We sell practice aids to piano and guitar players, and want to add a hand-held finger exerciser with five keys, each pressed by one finger against its own resistance.
It will be used indoors, held in the palm or standing on a desk.

1. Five keys in one row, 18 to 23 mm apart, each moving on its own. Neighbouring keys must not rub.
2. No more than 120 mm long, 25 mm deep and 75 mm high, without loose accessories. No more than 120 g with them.
3. A key travels at least 10 mm at every setting.
4. At the lightest setting a press starts at 10 to 15 N and ends at no more than 35 N. The heaviest setting adds at least 6 N throughout the press.
5. Each key's resistance is set separately, by finger and without tools. Setting it must not change the key's height or travel. The setting can be read, and stays put in use.
6. The player can keep any two keys down without a finger on them, for span and chord practice.
7. A key must not stick when pressed at its edge, or at a slant of up to 25 degrees.
8. Life: 500 presses a day on each key for five years.
9. It must survive a 150 N squeeze on a key that is fully down, a 50 N sideways push on a raised key, a key let fly at the heaviest setting, and an adjuster forced against either end by hand.
10. Soft to the palm and fingertips, and steady on a desk.
11. 100,000 a year.

The maker is a general consumer-goods factory with metal cutting, sheet-metal work, die casting, plastic and rubber moulding, wire forming and finishing, and suppliers of standard hardware.

# The design

**Five columns in a 25 mm depth**

The first question is how a key moves. A hinged key, like a piano's, must fit its lever into 25 mm of depth. With the fingertip some 20 mm from the hinge, a 10 mm stroke swings it through 30 degrees, and the pad tips away from the finger. A key that slides straight down keeps its pad level, so I use five vertical plungers, each over its own coil spring.

The adjuster could sit under the base, but there the palm covers it. I put it in an open window between base and guide. A thumb nut climbs a fixed threaded post and carries the spring's lower end. Raising it adds preload, while the key still rests against the same upper stop, so height and travel do not change.

The pitch follows from the windows. Between two nuts stands a pillar with a screw up its middle, 6.7 mm wide. At 18 mm pitch the nut would shrink to about 10.8 mm, leaving 1 mm of rim around an 8.8 mm spring seat, less the depth of its teeth. At 20.5 mm the nut can be 13.3 mm. The heads are 19.2 mm wide, and the trainer comes to 105 x 22 x 66 mm.

**A soft spring in little height**

I choose a stroke of 13 mm and a nut travel of 6 mm. Starting at 13 N and ending below 35 N allows at most 22/13 = 1.7 N/mm. A spring of 1.0 mm wire, 8.5 mm outside, with 18.5 active coils gives 80,000 x 1⁴ / (8 x 7.5³ x 18.5) = 1.3 N/mm. With half the coils, the lightest press would end at 13 + 2.6 x 13 = 47 N.

Free length is 58 mm and fitted length 48 mm. The lightest press therefore runs from 13 to 30 N. With the nut up it runs from 21 to 38 N. The spring is then 29 mm long, against about 21.5 mm solid. The wire sees 8 x 38 x 7.5 / π x 1.2 = 870 MPa, about 40% of its tensile strength. Wire of 0.9 mm in the same outside diameter would see about 1,180 MPa.

So long a spring needs guiding. The plunger's 8.8 mm bore holds its upper part, and the post's 5.5 mm plain end its lower part.

**Keeping a key from cocking**

A raised key has 12 mm of stem in its guide, with 0.1 mm of play a side at the mouth and 0.2 mm at the stem's foot. It can lean 0.3/12, which moves the head about 0.5 mm sideways. Two heads leaning together use 1.05 mm of their 1.3 mm gap.

With dry friction of 0.35, a push jams only if it lies more than 12 / (2 x 0.35) = 17 mm off the axis. The pad ends at 8.5 mm. For a slanted push 20.5 mm above the mouth, the side reactions add up to 1 + 2 x 20.5/12 = 4.4 times the sideways force, so a dry key sticks beyond about 33 degrees. Silicone grease on the stem widens that.

**Two stops in one roof**

The housing's 1.6 mm roof stops the key both ways. Going down, two heels under the head land on it. They end the stroke 0.3 mm before the stem would reach a fully raised nut. A 150 N squeeze on their 14.5 mm² of contact is about 10 MPa.

Going up, two spring tabs meet the roof from below. I considered closing the keys in from beneath, but then the fitter fastens the housing against five springs, 65 N in all. Snapping each key in from above loads one spring at a time. The tabs point upward and are loaded end on, so the stop load does not unhook them. Each is 1.2 mm thick, 6.6 mm long and overlaps the roof by 0.7 mm. Going in, it is strained by 1.5 x 1.2 x 0.7 / 6.6² = 2.9%. ABS yields at about that strain, so the tabs' rework for item 9 has to bring it down or show that they still spring back.

**Frame, materials and processes**

A single moulding for base and housing would trap its core between floor and roof, so the frame is two. Four ST2.2 x 9.5 tapping screws go up through the pillars. A tongue on each end post locates the housing. At rest all five springs lift it with at most 104 N, or 26 N a screw on average.

Zinc die casting would feel solid, but the housing's outer wall alone, about 240 mm round, 22.5 mm high and 1.6 mm thick, is 8.6 cm³. That is 58 g in zinc against 9 g in ABS, which would break the mass limit. Base, housing, plungers and clips are injection-moulded ABS, with walls mostly of 1 to 3 mm. The base needs two side slides for its scale lines and the bead that holds the palm pad. The plunger needs two for its stem and tabs.

Finger pads and palm pad are compression-moulded silicone, soft on the skin and held by shape, since common glues do not take. A mushroom peg holds each finger pad. The palm pad is stretched over a beaded skirt.

Posts and nuts are turned from free-cutting brass. The thread is square, 5.5 mm across with a 1.5 mm lead. Its lead angle is arctan(1.5 / (π x 5)) = 5.45 degrees, below the friction angle of about 8.5 degrees at a friction of 0.15, so the spring cannot turn the nut back. One turn changes the force by 2 N. The nut stands 1.35 mm proud of the pillars front and back, where finger and thumb reach it. Its top edge is read against lines on the pillars.

For chords, two loose C-shaped clips come with the trainer. Each hooks under the housing in a key's window and over that key's pressed pad.

**Order of assembly**

Run a nut onto each post from its foot, and press the posts into the base. Set the housing on and drive the screws. Drop in the springs. Pull a finger pad into each plunger, grease the stems and snap them in. Stretch the palm pad over the skirt, where it hides the screws, and pack with the two clips.

**Check against the brief**

1. Five keys and pitch: met, 20.5 mm. No rubbing: met for play alone, with 0.25 mm left between heads when both lean fully. Whether a hard sideways push closes that gap is to be tested.
2. Size: met, 105 x 22 x 66 mm. Mass: open. It is about 108 g as drawn, and the stronger plungers, the buffer and the stand of item 10 must share the 12 g left.
3. Travel: met, 13 mm at both ends of the adjustment. The buffer of item 9 will take some of it, and may take 13 - 10 = 3 mm at most.
4. Resistance: met by calculation. 13 to 30 N at the lightest, and 7.8 N more at the heaviest. To keep the start within 15 N, the springs must be made to within 2 N at 48 mm.
5. Setting: met, except that whether the nut stays put through many presses is to be tested. No tools, and key height and travel stay fixed. The scale has five lines, all within the nut's reach; a sixth would lie 1.3 mm above the fully raised nut.
6. Holding keys down: as drawn the clips fit at every nut setting, but they clear a fully raised nut by only 0.1 mm. Moulding tolerances can use that up, so the lower jaw must become shorter. How securely they hold is to be tested.
7. Sticking: met by calculation. 17 mm off the axis or 33 degrees, dry and each taken alone. A longer guide would widen that margin, but make the trainer taller.
8. Life, 0.9 million presses: to be tested. At the heaviest setting the wire swings between 870 x 21/38 = 480 MPa and 870 MPa, which must first be checked against its fatigue limits. The spring's ends are closed but not ground, so it may push a little to one side.
9. Abuse:
   - Squeeze: to be tested. In the middle of the key it puts 10 MPa on the heels, but at the pad's front edge one heel takes nearly all of it and bends the roof beside the mouth.
   - Sideways push: not met yet. 50 N acting 16 mm above the mouth bends the two legs beside the tabs' slots, and the slot corners will see more than the ABS yields at. The legs need more section, to be worked out for this load, which may widen the roof's mouth.
   - Key let fly: not met yet. The upper stop has no buffer. I estimate a blow of some 530 N, with local yielding at the plunger's foot and tab roots. It needs a soft buffer, and a foot and tabs that bear the remaining blow, all to be worked out. A raised key will then rest lower by the buffer's thickness, so the springs must be shortened by as much to keep the lightest start at 13 N.
   - Forced adjuster: to be tested. A twist of 0.2 N·m against the floor pulls on the post with 200 N·mm / 1.3 mm = about 150 N, where 1.3 mm is the lever that thread and floor give together at a friction of 0.15. I estimate that the knurl holds 225 N. At the upper end the knurl takes the whole twist, so the first samples need a test of both pull and twist.
10. Soft: met, with silicone at the palm and fingertips. Steady on a desk: missed for slanted presses, and for presses at the outer edge of an end key's pad, which lies 3.5 mm beyond the last of the sole's dots. The sole's dots reach 7 mm to front and back and the pads stand 66 mm up, so a press slanted more than about 6 degrees that way tips the trainer unless a hand holds it. A loose stand must widen the footing: at 25 degrees that takes 66 x tan 25° = 31 mm beyond the pads all round, plus a little for the stand's own height. Its shape and grip have to be worked out within the 12 g left, less what the stronger plungers and the buffer take. The hold of the finger pads' pegs is to be tested.
11. Volume: not shown yet. Every moulded piece has its own tool, and posts, nuts and springs are made from bar and wire. But a year takes 500,000 each of plungers, finger pads, posts, nuts and springs, so the tools' cavities and the machine hours have to be worked out with the factory.

Two smaller points stay open. The screw heads have only 0.1 mm a side in the pillars, so they need a smaller head or a wider hollow if the tolerances add up to more. The screw bosses may leave a slight sink on the roof; their pilot holes end 1.9 mm short of its underside and should go deeper.

The model that follows still lacks the stronger plunger, the buffer with its shorter springs, the clips' shorter lower jaw, the deeper pilot holes, and the stand. All of them hold up its release for tooling, the stand too, because it shares the 12 g left and may need something to grip on the base or palm pad.

design.py (build123d, millimetres) builds the pieces and their assembly, and ends with product, the parts list, where each made piece names the folder of its shop programs. Its other words: bodies: what moves as one, the first standing still; joins: how the copies of a body hold; joints: a tree, each at 0 in the pose drawn; holds_by: the pair that keeps a setting, or hand, or load; stops: copies that meet at the end of a range; springs: their two ends; order: each copy with the way it comes from, and how far; show: about six seconds of the product at work; beside: lies by the product; yearly: how many are made in a year; spec: the ratings, loads, sizes and flows of such a product; lead: screwed in along its way.

FILE: design.py
"""Five-key finger exerciser: each key has its own spring, whose preload a brass thumb nut sets."""
from math import hypot, radians, tan

from build123d import *


# Layout
LENGTH, DEPTH = 105, 22
KEYS, KEY_PITCH = 5, 20.5
STEM_OUT = 14.5
STROKE, NUT_TRAVEL = 13, 6  # they leave 12 mm of a raised key in its guide
DRAFT = 0.5
KEYS_X = [(i - (KEYS - 1) / 2) * KEY_PITCH for i in range(KEYS)]
PILLARS_X = [x + KEY_PITCH / 2 for x in KEYS_X[:-1]]
KEYS_AT, PILLARS_AT = [(x, 0) for x in KEYS_X], [(x, 0) for x in PILLARS_X]

# Palm pad
PALM_H, PALM_INSET, PALM_TAPER, PALM_EDGE = 8.6, 0.2, 4, 2.2
DOT_R, DOT_H, DOT_PITCH, DOT_FIRST, DOT_COLUMNS, DOT_ROWS = 0.9, 0.4, 2.8, 18, 11, 6
STRETCH_X, STRETCH_Y = 1.2, 0.5  # drawn as moulded: its pocket is so much smaller than the skirt

# Base
FLANGE_T, FLANGE_EDGE = 2, 1.2
WINDOW_H = 12
PILLAR_W, GUSSET_H = 6.7, 2.7
PILLAR_D, GUSSET_REACH = 10.6, 9.3
GUSSET_T = 1.1
TICKS, TICK_FIRST, TICK_PITCH, TICK_SHORT, TICK_GROWTH, TICK_T, TICK_PROUD = 5, 3.5, 1.4, 3.2, 0.4, 0.6, 0.25
RECESS_D, RECESS_H = 13.7, 1
SKIRT_INSET, SKIRT_H, FLOOR_T = 2.5, 6.6, 0.8
BEAD, BEAD_H, BEAD_Z = 0.7, 1.6, -3.2  # holds the palm pad
POST_BOSS_D, POST_HOLE_D = 8.6, 4  # the post's knurl is pressed in
CORE_W, CORE_D, CORE_CORNER, DECK_T = 4.6, 7.6, 1, 2  # hollow of a pillar
TONGUE_X, TONGUE_T, TONGUE_W, TONGUE_H = 7.6, 1.2, 2.2, 2  # locates the housing on an end post

# Housing
HOUSING_H, HOUSING_TAPER, BULGE_R = 22.5, 2.5, 10
TOP_EDGE, LOWER_EDGE = 1, 0.5
BULGE_FLAT, VALLEY_Y, VALLEY_BLEND = 1.5, 6.5, 3  # depth of the waves
WALL, RIB_T, INSIDE_EDGE, SMALL_EDGE = 1.6, 1.1, 0.6, 0.3
GUIDE_PLAY, GUIDE_X, GUIDE_Y = 0.1, 4.2, 1.8  # the guide ribs, from a key's axis
SCREW_D, SCREW_L, SCREW_HEAD_D, SCREW_HEAD_H = 2.2, 9.5, 4.2, 1.8  # ST2.2 tapping screw
SCREW_BOSS_D, PILOT_D, PILOT_H, CLEARANCE_D = 4.4, 1.8, 19, 2.6

# Plunger
HEAD_W, HEAD_T, HEAD_CORNER, HEAD_TOP_EDGE, HEAD_LOWER_EDGE = 19.2, 3.5, 3.5, 1, 1.5
STEM_W, STEM_RIB_W, STEM_CORNER, STEM_EDGE = 11.2, 6.6, 1.4, 0.4
HEAD_D, HEEL_D, STEM_D, STEM_RIB_D = 16.2, 15, 11.2, 12.6
BORE_D, CEILING_Z, FOOT_GAP = 8.8, 1, 0.3  # the foot stays so far above the highest nut
BARB, TAB_W, TAB_T, TAB_L, TAB_GAP, TAB_ROOT = 0.7, 6.2, 1.2, 6.6, 0.9, 0.2  # the upper stop
TAB_INSET = 0.4  # a tab's root lies behind the rib's face, which keeps its strain under 3 % on the way in
LEG_D, SLOT_LOWER_R, SLOT_UPPER_R = 7, 1, 2  # the stem's two legs between the tabs' slots

# Finger pad
PAD_W, PAD_H, PAD_CORNER, PAD_EDGE = 17, 2.5, 2.5, 0.7
PAD_D, PLUG_W, PLUG_D, PLUG_H = 14, 14, 11, 1
PEG_D, PEG_HEAD_D, PEG_HEAD_H, PEG_CONE_H, PEG_STRETCH, TAIL_D, TAIL_L = 4, 6, 1.5, 2.5, 0.2, 2, 8

# Post and thumb nut: right-hand square thread 5.5 x 1.5, which locks itself at 5.4 degrees of lead
THREAD_D, ROOT_D, LEAD, POST_GROOVE, NUT_GROOVE, THREAD_PLAY = 5.5, 4.5, 1.5, 0.7, 0.9, 0.1
RINGS = 3
POST_L, TIP_CHAMFER, RELIEF_L = 24, 1, 1.2
FOOT_D, FOOT_L = 4.1, 6.2  # as turned; its knurl, DIN 82 RGE 0.5, rises to 4.5 at most and passes through the nut
CENTRE_D, CENTRE_ANGLE = 1.4, 60  # for the tailstock
NUT_T, WELL_D, WELL_H, TEETH, TOOTH_H = 4.2, 10.5, 0.4, 40, 0.35
SEAT_D, SEAT_H = 8.8, 1.2  # keeps the spring off the thread
NUT_D = 13.3
LAST_NUT_RISE = 1.8

# Spring: 1.3 N/mm, from 13 N at the start of the lightest press to 38 N and 870 MPa at the end of the heaviest
SPRING_D, WIRE_D, COILS = 8.5, 1, 18.5
FREE_L = 58

# Clip: two come with the trainer and lie behind it; each holds any key down
CLIP_W, CLIP_T, CLIP_TOP_JAW, CLIP_LOWER_JAW = 10, 3.5, 9, 4
CLIP_PLAY, CLIP_EDGE, CLIP_Y = 0.3, 1, 16

# Heights in the product
BASE_Z = DOT_H + PALM_H
NUT_Z = BASE_Z + FLANGE_T - RECESS_H
POST_Z = NUT_Z - FOOT_L
HOUSING_Z = BASE_Z + FLANGE_T + WINDOW_H
HEAD_Z = HOUSING_Z + HOUSING_H + STEM_OUT
SEAT_Z = NUT_Z + NUT_T - SEAT_H
FITTED_L = HEAD_Z + CEILING_Z - SEAT_Z
STEM_L = HEAD_Z - STROKE - (NUT_Z + NUT_T + NUT_TRAVEL + FOOT_GAP)
TAB_Y, TAB_Z = STEM_RIB_D / 2 - TAB_INSET - TAB_T, -STEM_OUT - WALL - TAB_L  # a tab's root in the plunger
SLOT_TOP = TAB_Z + TAB_L + TAB_GAP
CLIP_SPAN = HEAD_Z + HEAD_T + PAD_H - STROKE - HOUSING_Z + CLIP_PLAY
SHOULDER_Z = SEAT_Z + NUT_TRAVEL - POST_Z  # from the post's foot
GROOVE_Z = FOOT_L - LEAD / 2  # where the post's groove crosses +x
RINGS_Z = [SHOULDER_Z + (i + 1) * LEAD - POST_GROOVE for i in range(RINGS)]
CENTRE_H = CENTRE_D / 2 / tan(radians(CENTRE_ANGLE / 2))
NUT_RISES = [0] * (KEYS - 1) + [LAST_NUT_RISE]
UP = (Align.CENTER, Align.CENTER, Align.MIN)


def lean(height, angle=DRAFT):
    """How far a drafted wall moves in over its height."""
    return height * tan(radians(angle))


def drafted(plan, height, angle=DRAFT):
    """A level sketch drawn up or down; its walls lean in by the angle, or out if that is negative."""
    way = Vector(0, 0, height)
    prisms = [(Solid.extrude(face, way), Plane(face.center(), z_dir=way)) for face in plan.faces()]
    return [prism.draft(prism.faces() - prism.faces().filter_by(Plane.XY), root, angle) for prism, root in prisms]


def stadium(inset, length=LENGTH, depth=DEPTH):
    """The outline of the flange, set in all round."""
    with BuildSketch() as plan:
        SlotOverall(length - 2 * inset, depth - 2 * inset)
    return plan.sketch


def wave(inset):
    """The outline of the housing's lower edge, set in all round."""
    with BuildSketch() as plan:
        with Locations(KEYS_AT):
            SlotCenterToCenter(BULGE_FLAT, 2 * (BULGE_R - inset), rotation=90)
        Rectangle(2 * KEYS_X[-1], 2 * (VALLEY_Y - inset))
        fillet([v for v in plan.vertices() if abs(v.Y) > BULGE_FLAT], VALLEY_BLEND + inset)
    return plan.sketch


def stem_section(grown):
    """The stem of a plunger with its two ribs, grown all round."""
    with BuildSketch() as plan:
        RectangleRounded(STEM_W + 2 * grown, STEM_D + 2 * grown, STEM_CORNER + grown)
        RectangleRounded(STEM_RIB_W + 2 * grown, STEM_RIB_D + 2 * grown, STEM_EDGE + grown)
    return plan.sketch


def thread_turn(inner_d, outer_d, width):
    """One turn of a square groove, which starts on +x at z = 0."""
    middle = (inner_d + outer_d) / 4
    with BuildPart() as turn:
        with BuildLine() as path:
            Helix(LEAD, LEAD, middle)
        with BuildSketch(Plane.XZ), Locations((middle, 0)):
            Rectangle((outer_d - inner_d) / 2, width)
        sweep(path=path.line, is_frenet=True)
    return turn.part


def skirt(length=LENGTH, depth=DEPTH):
    """The outside of the base's skirt with its bead, which the palm pad is stretched over."""
    with BuildPart() as bead:
        extrude(Pos(0, 0, BEAD_Z) * stadium(SKIRT_INSET - BEAD, length, depth), BEAD_H / 2, both=True)
        fillet(bead.edges().filter_by(Axis.Z, reverse=True), LOWER_EDGE)
    with BuildPart() as form:
        add(drafted(stadium(SKIRT_INSET, length, depth), -SKIRT_H))
        fillet(form.edges().group_by(Axis.Z)[0], LOWER_EDGE)
        add(bead.part)
    return form.part


def end_post():
    """The right end post carries the housing's cone on down; its tongue enters between the housing's ribs."""
    with BuildPart() as post:
        with BuildSketch(mode=Mode.PRIVATE) as plan, Locations((KEY_PITCH / 2, 0)):
            Rectangle(PILLAR_W, PILLAR_D)
        add(drafted(plan.sketch, WINDOW_H))
        Cone(BULGE_R + lean(WINDOW_H, HOUSING_TAPER), BULGE_R, WINDOW_H, rotation=(0, 0, 180), align=UP, mode=Mode.INTERSECT)
        with Locations((TONGUE_X, 0, WINDOW_H)):
            Box(TONGUE_T, TONGUE_W, TONGUE_H, align=UP)
        chamfer(post.edges().group_by(Axis.Z)[-1], SMALL_EDGE)
    return post.part


def make_base():
    """Origin: the middle of the flange's underside."""
    top, floor = Plane.XY.offset(FLANGE_T), Plane.XY.offset(-FLOOR_T)
    with BuildPart() as base:
        extrude(stadium(0), FLANGE_T)
        fillet(base.edges().group_by(Axis.Z)[-1], FLANGE_EDGE)
        # Cored skirt, with a ribbed boss under each key
        add(skirt())
        add(drafted(floor * stadium(SKIRT_INSET + WALL), -SKIRT_H, -DRAFT), mode=Mode.SUBTRACT)
        fillet(base.faces().filter_by(Plane.XY).sort_by_distance(floor.origin)[0].edges(), INSIDE_EDGE)
        with BuildSketch(floor, mode=Mode.PRIVATE) as bosses, Locations(KEYS_AT):
            Circle(POST_BOSS_D / 2)
            Rectangle(RIB_T + 2 * lean(SKIRT_H), DEPTH - 2 * SKIRT_INSET - WALL)
        add(drafted(bosses.sketch, FLOOR_T - SKIRT_H))
        # Pillars with their scales and gussets, and the end posts
        with BuildSketch(top, mode=Mode.PRIVATE) as pillars, Locations(PILLARS_AT):
            Rectangle(PILLAR_W, PILLAR_D)
        add(drafted(pillars.sketch, WINDOW_H))
        with BuildSketch(Plane.XZ):
            for i in range(TICKS):
                with Locations([(x, FLANGE_T + TICK_FIRST + i * TICK_PITCH) for x in PILLARS_X]):
                    SlotOverall(TICK_SHORT + i * TICK_GROWTH, TICK_T)
        extrude(amount=PILLAR_D / 2 + TICK_PROUD, both=True)
        with BuildSketch(*[Plane.YZ.offset(x) for x in PILLARS_X]), Locations((0, FLANGE_T)):
            heel = PILLAR_D / 2 - lean(WINDOW_H)
            Polygon((-GUSSET_REACH, 0), (GUSSET_REACH, 0), (heel, GUSSET_H), (-heel, GUSSET_H), align=None)
        extrude(amount=GUSSET_T / 2, both=True)
        post = end_post()
        with Locations(top), PolarLocations(KEYS_X[-1], 2):
            add(post)
        # Hollows of the pillars, and the screw holes in their decks
        with BuildSketch(floor, mode=Mode.PRIVATE) as cores, Locations(PILLARS_AT):
            RectangleRounded(CORE_W, CORE_D, CORE_CORNER)
        add(drafted(cores.sketch, FLOOR_T + FLANGE_T + WINDOW_H - DECK_T), mode=Mode.SUBTRACT)
        with Locations(top.offset(WINDOW_H)), Locations(PILLARS_AT):
            Hole(CLEARANCE_D / 2, DECK_T)
        # A recess for each nut, and a blind hole whose floor bears the post
        with Locations(top), Locations(KEYS_AT):
            Hole(RECESS_D / 2, RECESS_H)
        with Locations([(x, 0, FLANGE_T - RECESS_H - FOOT_L) for x in KEYS_X]):
            Cone(POST_HOLE_D / 2, POST_HOLE_D / 2 + lean(FOOT_L), FOOT_L, align=UP, mode=Mode.SUBTRACT)
    return base.part


def make_housing():
    """An even shell, whose roof stops the plungers both ways. Origin: the middle of its open lower face."""
    roof = HOUSING_H - WALL
    with BuildPart() as ribs:
        # Eight ribs guide each stem with their tips; the screw bosses stand between them, tied to the walls
        with BuildSketch(mode=Mode.PRIVATE) as plan:
            with GridLocations(0, 2 * GUIDE_Y, 1, 2):
                Rectangle(LENGTH, RIB_T)
            with Locations(KEYS_AT), GridLocations(2 * GUIDE_X, 0, 2, 1):
                Rectangle(RIB_T, DEPTH)
            with Locations(PILLARS_AT):
                Circle(SCREW_BOSS_D / 2)
                Rectangle(RIB_T, DEPTH)
            with Locations(KEYS_AT):
                Rectangle(STEM_W, STEM_D, mode=Mode.SUBTRACT)
        add(drafted(plan.sketch, roof, -DRAFT))
        add(drafted(wave(WALL / 2), roof, HOUSING_TAPER), mode=Mode.INTERSECT)
    with BuildPart() as housing:
        add(drafted(wave(0), HOUSING_H, HOUSING_TAPER))
        fillet(housing.edges().group_by(Axis.Z)[-1], TOP_EDGE)
        fillet(housing.edges().group_by(Axis.Z)[0], LOWER_EDGE)
        add(drafted(wave(WALL), roof, HOUSING_TAPER), mode=Mode.SUBTRACT)
        fillet(housing.edges().filter_by_position(Axis.Z, roof - 0.1, roof + 0.1), SMALL_EDGE)
        add(ribs.part)
        guide = drafted(Pos(0, 0, HOUSING_H) * stem_section(GUIDE_PLAY), -HOUSING_H, -DRAFT)
        with Locations(KEYS_AT):
            add(guide, mode=Mode.SUBTRACT)
        with Locations(PILLARS_AT):
            Cone(PILOT_D / 2, PILOT_D / 2 - lean(PILOT_H), PILOT_H, align=UP, mode=Mode.SUBTRACT)
    return housing.part


def tab():
    """The plunger's rear tab. It leans out and meets the housing's roof end on, so that load cannot unhook it."""
    out = TAB_INSET + GUIDE_PLAY + BARB
    with BuildPart() as strut:
        with BuildSketch(Plane.YZ) as side:
            Polygon((0, 0), (TAB_T, 0), (TAB_T + out, TAB_L), (out, TAB_L), align=None)
            root = side.vertices().group_by(Axis.Y)[0]
            with Locations((TAB_T / 2, 0)):
                Rectangle(TAB_T + 2 * SMALL_EDGE, TAB_T, align=(Align.CENTER, Align.MAX))
            fillet([side.vertices().sort_by_distance(corner)[0] for corner in root], TAB_ROOT)
        extrude(amount=TAB_W / 2, both=True)
    return strut.part


def tab_slots():
    """The plunger's two slots. Their round corners lead the stop's load and side loads into the legs."""
    with BuildPart() as slots:
        with BuildSketch(Plane.YZ) as side, Locations((LEG_D / 2, TAB_Z)):
            Rectangle(STEM_D, SLOT_TOP - TAB_Z, align=Align.MIN)
            fillet(side.vertices().group_by(Axis.Y)[0], SLOT_LOWER_R)
            fillet(side.vertices().group_by(Axis.Y)[-1], SLOT_UPPER_R)
            mirror(about=Plane.YZ)
        extrude(amount=STEM_W, both=True)
    return slots.part


def make_plunger():
    """Head and hollow stem in one, which snaps into the housing from above. Origin: the middle of the head's underside."""
    strut, slots = tab(), tab_slots()
    with BuildPart() as plunger:
        with BuildSketch():
            RectangleRounded(HEAD_W, HEAD_D, HEAD_CORNER)
        extrude(amount=HEAD_T)
        fillet(plunger.edges().group_by(Axis.Z)[-1], HEAD_TOP_EDGE)
        fillet(plunger.edges().group_by(Axis.Z)[0], HEAD_LOWER_EDGE)
        extrude(stem_section(0), -STEM_L)
        # The head lands on the housing with two heels, which end the stroke above the highest nut
        with Locations((0, 0, STROKE - STEM_OUT)):
            Box(STEM_RIB_W, HEEL_D, STEM_OUT - STROKE + HEAD_LOWER_EDGE, align=UP)
        # Two slots above a closed foot, with a tab in each
        add(slots, mode=Mode.SUBTRACT)
        with PolarLocations(0, 2), Locations((0, TAB_Y, TAB_Z)):
            add(strut)
        # The spring's bore with its lead-in
        with Locations((0, 0, -STEM_L)):
            Cone(BORE_D / 2 + lean(STEM_L + CEILING_Z), BORE_D / 2, STEM_L + CEILING_Z, align=UP, mode=Mode.SUBTRACT)
        chamfer(plunger.faces().sort_by(Axis.Z)[0].inner_wires()[0].edges(), SMALL_EDGE)
        # Seat of the finger pad, and the hole for its peg
        with BuildSketch(Plane.XY.offset(HEAD_T)):
            RectangleRounded(PLUG_W, PLUG_D, PAD_CORNER)
        extrude(amount=-PLUG_H, mode=Mode.SUBTRACT)
        with Locations((0, 0, HEAD_T - PLUG_H)):
            CounterSinkHole(PEG_D / 2, PEG_D / 2 + SMALL_EDGE)
    return plunger.part


def make_finger_pad():
    """Origin: the middle of the face that lies on the plunger's head."""
    neck = HEAD_T - CEILING_Z - PEG_STRETCH
    with BuildPart() as pad:
        with BuildSketch():
            RectangleRounded(PAD_W, PAD_D, PAD_CORNER)
        extrude(amount=PAD_H)
        fillet(pad.edges().group_by(Axis.Z)[-1], PAD_EDGE)
        with BuildSketch():
            RectangleRounded(PLUG_W, PLUG_D, PAD_CORNER)
        extrude(amount=-PLUG_H)
        # Mushroom peg, pulled through the head by its tail, which then hangs inside the spring
        with BuildSketch(Plane.XZ):
            cone = -neck - PEG_HEAD_H
            tail = cone - PEG_CONE_H
            Polygon((0, 0), (0, tail - TAIL_L), (TAIL_D / 2, tail - TAIL_L), (TAIL_D / 2, tail), (PEG_HEAD_D / 2, cone),
                    (PEG_HEAD_D / 2, -neck), (PEG_D / 2, -neck), (PEG_D / 2, 0), align=None)
        revolve(axis=Axis.Z)
    return pad.part


def palm_pocket():
    """The room in the palm pad before it is stretched."""
    return skirt(LENGTH - STRETCH_X, DEPTH - STRETCH_Y)


def make_palm_pad():
    """Origin: the middle of its rim, which lies against the flange."""
    sole = DEPTH / 2 - PALM_INSET - lean(PALM_H, PALM_TAPER) - PALM_EDGE
    grid = [(DOT_FIRST + i * DOT_PITCH, (j - (DOT_ROWS - 1) / 2) * DOT_PITCH) for i in range(DOT_COLUMNS) for j in range(DOT_ROWS)]
    dots = [(x, y) for x, y in grid if hypot(max(x - (LENGTH - DEPTH) / 2, 0), y) < sole - DOT_R]
    with BuildPart() as pad:
        add(drafted(stadium(PALM_INSET), -PALM_H, PALM_TAPER))
        fillet(pad.edges().group_by(Axis.Z)[0], PALM_EDGE)
        add(palm_pocket(), mode=Mode.SUBTRACT)
        with Locations([(side * x, y, DOT_R - DOT_H - PALM_H) for x, y in dots for side in (-1, 1)]):
            Sphere(DOT_R)
    return pad.part


def make_post():
    """Its plain end guides the spring. Origin: the end of its foot, whose knurl is drawn plain."""
    with BuildPart() as thread:
        with Locations((0, 0, FOOT_L)):
            Cylinder(THREAD_D / 2, SHOULDER_Z - RELIEF_L - FOOT_L, align=UP)
        chamfer(thread.edges().sort_by(Axis.Z)[0], (THREAD_D - FOOT_D) / 2)
        turn = thread_turn(ROOT_D, THREAD_D + 1, POST_GROOVE)
        for i in range(int((SHOULDER_Z - GROOVE_Z) / LEAD)):
            add(Pos(0, 0, GROOVE_Z + i * LEAD) * turn, mode=Mode.SUBTRACT)
    with BuildPart() as post:
        Cylinder(FOOT_D / 2, SHOULDER_Z, align=UP)
        with Locations((0, 0, SHOULDER_Z)):
            Cylinder(THREAD_D / 2, POST_L - SHOULDER_Z, align=UP)
        chamfer(post.edges().sort_by(Axis.Z)[0], SMALL_EDGE)
        chamfer(post.edges().sort_by(Axis.Z)[-1], TIP_CHAMFER)
        Cone(CENTRE_D / 2, 0, CENTRE_H, align=UP, mode=Mode.SUBTRACT)
        with BuildSketch(Plane.XZ), Locations([(ROOT_D / 2, z) for z in RINGS_Z]):
            Rectangle(THREAD_D - ROOT_D, POST_GROOVE, align=Align.MIN)
        revolve(axis=Axis.Z, mode=Mode.SUBTRACT)
        add(thread.part)
    return post.part


def knurl():
    """The corners of the nut's straight knurl: tip, root, tip and so on."""
    return [Vector(NUT_D / 2 - i % 2 * TOOTH_H, 0).rotate(Axis.Z, i * 180 / TEETH) for i in range(2 * TEETH)]


def make_thumb_nut():
    """Its thread is only 0.55 diameters long, but 100 N puts under 10 MPa on it. Origin: the middle of its underside."""
    with BuildPart() as nut:
        Cylinder(NUT_D / 2 + SMALL_EDGE, NUT_T, align=UP)
        chamfer(nut.edges().filter_by(GeomType.CIRCLE), 2 * SMALL_EDGE)
        with BuildSketch():
            Polygon(*knurl(), align=None)
        extrude(amount=NUT_T, mode=Mode.INTERSECT)
        with Locations((0, 0, NUT_T)):
            Hole(WELL_D / 2, WELL_H)
            CounterBoreHole((ROOT_D + THREAD_PLAY) / 2, SEAT_D / 2, SEAT_H)
        turn = thread_turn(ROOT_D - 1, THREAD_D + THREAD_PLAY, NUT_GROOVE)
        for i in range(-1, int(NUT_T / LEAD) + 1):
            add(Pos(0, 0, i * LEAD) * turn, mode=Mode.SUBTRACT)
    return nut.part


def make_spring(length=FITTED_L):
    """Origin: the end that stands in the nut's seat."""
    with BuildPart() as spring:
        Cylinder(SPRING_D / 2, length, align=UP)
        Hole(SPRING_D / 2 - WIRE_D)
    return spring.part


def make_tightened_spring():
    """The same spring, as it stands on the raised nut."""
    return make_spring(FITTED_L - LAST_NUT_RISE)

def make_clip():
    """The long jaw covers a pressed key's pad; the short one hooks under the housing, clear of the nut. Origin: the middle of its back's inner face."""
    with BuildPart() as clip:
        with BuildSketch(mode=Mode.PRIVATE) as plan:
            Rectangle(CLIP_SPAN + 2 * CLIP_T, CLIP_T, align=(Align.CENTER, Align.MAX))
            for side, jaw in ((1, CLIP_TOP_JAW), (-1, CLIP_LOWER_JAW)):
                with Locations((side * (CLIP_SPAN + CLIP_T) / 2, 0)):
                    Rectangle(CLIP_T, jaw, align=(Align.CENTER, Align.MIN))
            fillet(plan.vertices().filter_by_position(Axis.Y, 0, CLIP_TOP_JAW), CLIP_EDGE)
            fillet(plan.vertices().group_by(Axis.Y)[0], CLIP_T)
        for way in (1, -1):
            add(drafted(plan.sketch, way * CLIP_W / 2))
    return clip.part

def make_screw():
    """Pan-head tapping screw, bought."""
    with BuildPart() as screw:
        Cylinder(SCREW_HEAD_D / 2, SCREW_HEAD_H, align=UP)
        chamfer(screw.edges().sort_by(Axis.Z)[-1], SCREW_HEAD_H / 2.5)
        with Locations((0, 0, -SCREW_L)):
            Cylinder(SCREW_D / 2, SCREW_L, align=UP)
    return screw.part


if __name__ == "__main__":
    post, nut, spring, screw = make_post(), make_thumb_nut(), make_spring(), make_screw()
    plunger, finger_pad, clip = make_plunger(), make_finger_pad(), make_clip()
    assembly = Compound(children=[
        Pos(0, 0, BASE_Z) * make_base(),  # Base-1
        Pos(0, 0, HOUSING_Z) * make_housing(),  # Housing-1
        Pos(0, 0, BASE_Z) * make_palm_pad(),  # Palm pad-1
        *[Pos(x, 0, HOUSING_Z - DECK_T) * Rot(180, 0, 0) * screw for x in PILLARS_X],  # Screw
        *[Pos(x, 0, POST_Z) * post for x in KEYS_X],  # Post
        *[Pos(x, 0, NUT_Z + rise) * Rot(0, 0, 360 * rise / LEAD) * nut for x, rise in zip(KEYS_X, NUT_RISES)],  # Thumb nut
        *[Pos(x, 0, SEAT_Z) * spring for x in KEYS_X[:-1]],  # Spring
        Pos(KEYS_X[-1], 0, SEAT_Z + LAST_NUT_RISE) * make_tightened_spring(),  # Tightened spring-1
        *[Pos(x, 0, HEAD_Z) * plunger for x in KEYS_X],  # Plunger
        *[Pos(x, 0, HEAD_Z + HEAD_T) * finger_pad for x in KEYS_X],  # Finger pad
        *[Pos(x, CLIP_Y, CLIP_W / 2) * clip for x in (-KEY_PITCH, KEY_PITCH)],  # Clip
    ])

NUMBERS = range(1, KEYS + 1)
SPRINGS = [f"Spring-{n}" for n in NUMBERS[:-1]] + ["Tightened spring-1"]
EACH = list(zip(NUMBERS, KEYS_X, NUT_RISES, SPRINGS))
TURN = 360 / LEAD  # degrees of the nut for each mm that it climbs

product = {
    "name": "Five-key finger exerciser",
    "yearly": 100000,
    "pieces": {
        "Base": {"folder": "base", "material": "ABS", "finish": "#1d1d22 plastic"},
        "Housing": {"folder": "housing", "material": "ABS", "finish": "#1d1d22 plastic"},
        "Plunger": {"folder": "plunger", "material": "ABS", "finish": "#161618 plastic"},
        "Clip": {"folder": "clip", "material": "ABS", "finish": "#161618 plastic"},
        "Finger pad": {"folder": "finger_pad", "material": "silicone", "finish": "#a9aaa9 rubber"},
        "Palm pad": {"folder": "palm_pad", "material": "silicone", "finish": "#a2a6a3 rubber"},
        "Post": {"folder": "post", "material": "brass C360", "finish": "brass"},
        "Thumb nut": {"folder": "thumb_nut", "material": "brass C360", "finish": "brass"},
        "Spring": {"folder": "spring", "material": "spring steel", "finish": "blackened steel"},
        # A fifth copy of Spring, under a name of its own only because it stands shorter on the raised nut
        "Tightened spring": {"folder": "tightened_spring", "material": "spring steel", "finish": "blackened steel"},
        "Screw": {"bought": f"TAPPING {SCREW_D}x{SCREW_L}"},
    },
    "bodies": {
        "frame": ["Base-1", "Housing-1", "Palm pad-1"],
        **{f"key {n}": [f"Plunger-{n}", f"Finger pad-{n}"] for n in NUMBERS},
        **{f"nut {n}": [f"Thumb nut-{n}"] for n in NUMBERS},
    },
    "joins": [
        ["Palm pad-1", "Base-1", "snap"],
        *[[f"Post-{n}", "Base-1", "press"] for n in NUMBERS],
        *[[f"Plunger-{n}", "Housing-1", "snap"] for n in NUMBERS],
        *[[f"Finger pad-{n}", f"Plunger-{n}", "snap"] for n in NUMBERS],
    ],
    "joints": [
        *[{"name": f"press {n}", "type": "slide", "on": "frame", "moves": f"key {n}", "at": [x, 0, HOUSING_Z + HOUSING_H],
           "axis": [0, 0, -1], "range": [0, STROKE]} for n, x in zip(NUMBERS, KEYS_X)],
        *[{"name": f"set {n}", "type": "screw", "on": "frame", "moves": f"nut {n}", "at": [x, 0, NUT_Z + rise], "axis": [0, 0, 1],
           "pitch": LEAD, "range": [-rise * TURN, (NUT_TRAVEL - rise) * TURN], "holds_by": [f"Thumb nut-{n}", f"Post-{n}"]} for n, x, rise, _ in EACH],
    ],
    "stops": [
        *[{"joint": f"press {n}", "at": at, "between": [f"Plunger-{n}", "Housing-1"]} for n in NUMBERS for at in (0, STROKE)],
        *[{"joint": f"set {n}", "at": (height - rise) * TURN, "between": [f"Thumb nut-{n}", stop]}
          for n, x, rise, _ in EACH for height, stop in ((0, "Base-1"), (NUT_TRAVEL, f"Post-{n}"))],
    ],
    "springs": [{"copy": coil, "from": [f"nut {n}", [x, 0, SEAT_Z + rise]], "to": [f"key {n}", [x, 0, HEAD_Z + CEILING_Z]]} for n, x, rise, coil in EACH],
    "beside": ["Clip-1", "Clip-2"],
    "order": [
        {"put": ["Base-1"]},
        *[step for n, x, _, _ in EACH for step in (
            {"group": f"adjuster {n}", "steps": [
                {"put": [f"Post-{n}"]},
                {"put": [f"Thumb nut-{n}"], "from": [0, 0, -1], "travel": 15, "lead": LEAD, "at": [x, 0, NUT_Z]}]},
            {"put": [f"@adjuster {n}"], "from": [0, 0, 1], "travel": 25})],
        {"put": ["Housing-1"], "from": [0, 0, 1], "travel": 20},
        {"put": [f"Screw-{n}" for n in NUMBERS[:-1]], "from": [0, 0, -1], "travel": 35},
        {"put": SPRINGS, "from": [0, 0, 1], "travel": 35},
        *[step for n in NUMBERS for step in (
            {"group": f"padded key {n}", "steps": [{"put": [f"Plunger-{n}"]}, {"put": [f"Finger pad-{n}"], "from": [0, 0, 1], "travel": 20}]},
            {"put": [f"@padded key {n}"], "from": [0, 0, 1], "travel": 40})],  # with silicone grease on the stem
        {"put": ["Palm pad-1"], "from": [0, 0, -1], "travel": 12},
        {"put": ["Clip-1", "Clip-2"], "from": [0, 1, 0], "travel": 10},
    ],
    "show": [
        *[{"move": {f"press {k}": STROKE * (k == n) for k in NUMBERS}, "seconds": 0.5} for n in NUMBERS],
        {"move": {f"press {KEYS}": 0}, "seconds": 0.4},
        {"move": {f"set {n}": (NUT_TRAVEL * (KEYS - n) / (KEYS - 1) - rise) * TURN for n, _, rise, _ in EACH}, "seconds": 2},
        {"move": {f"press {n}": STROKE for n in NUMBERS}, "seconds": 0.7},
        {"move": {f"press {n}": 0 for n in NUMBERS}, "seconds": 0.6},
    ],
    "spec": {"size": [LENGTH, DEPTH / 2 + CLIP_Y + CLIP_TOP_JAW, 66], "grams": 108, "loads": [  # the depth takes in the clips; the trainer's own is 22
        *[{"on": f"Finger pad-{n}", "newtons": 40, "way": [0, 0, -1]} for n in NUMBERS],  # the heaviest press
        {"joint": "press 3", "newtons": 150},  # a key squeezed against its stop
        {"on": f"Plunger-{KEYS}", "newtons": 50, "way": [1, 0, 0], "at": [KEYS_X[-1] - HEAD_W / 2, 0, HEAD_Z + HEAD_T / 2]},  # a raised key pushed sideways
        {"on": "Plunger-1", "newtons": 50, "way": [0, 1, 0], "at": [KEYS_X[0], -HEAD_D / 2, HEAD_Z + HEAD_T / 2]},
        {"joint": "set 3", "newton_metres": 0.2},  # a nut turned against its stop
    ]},
}
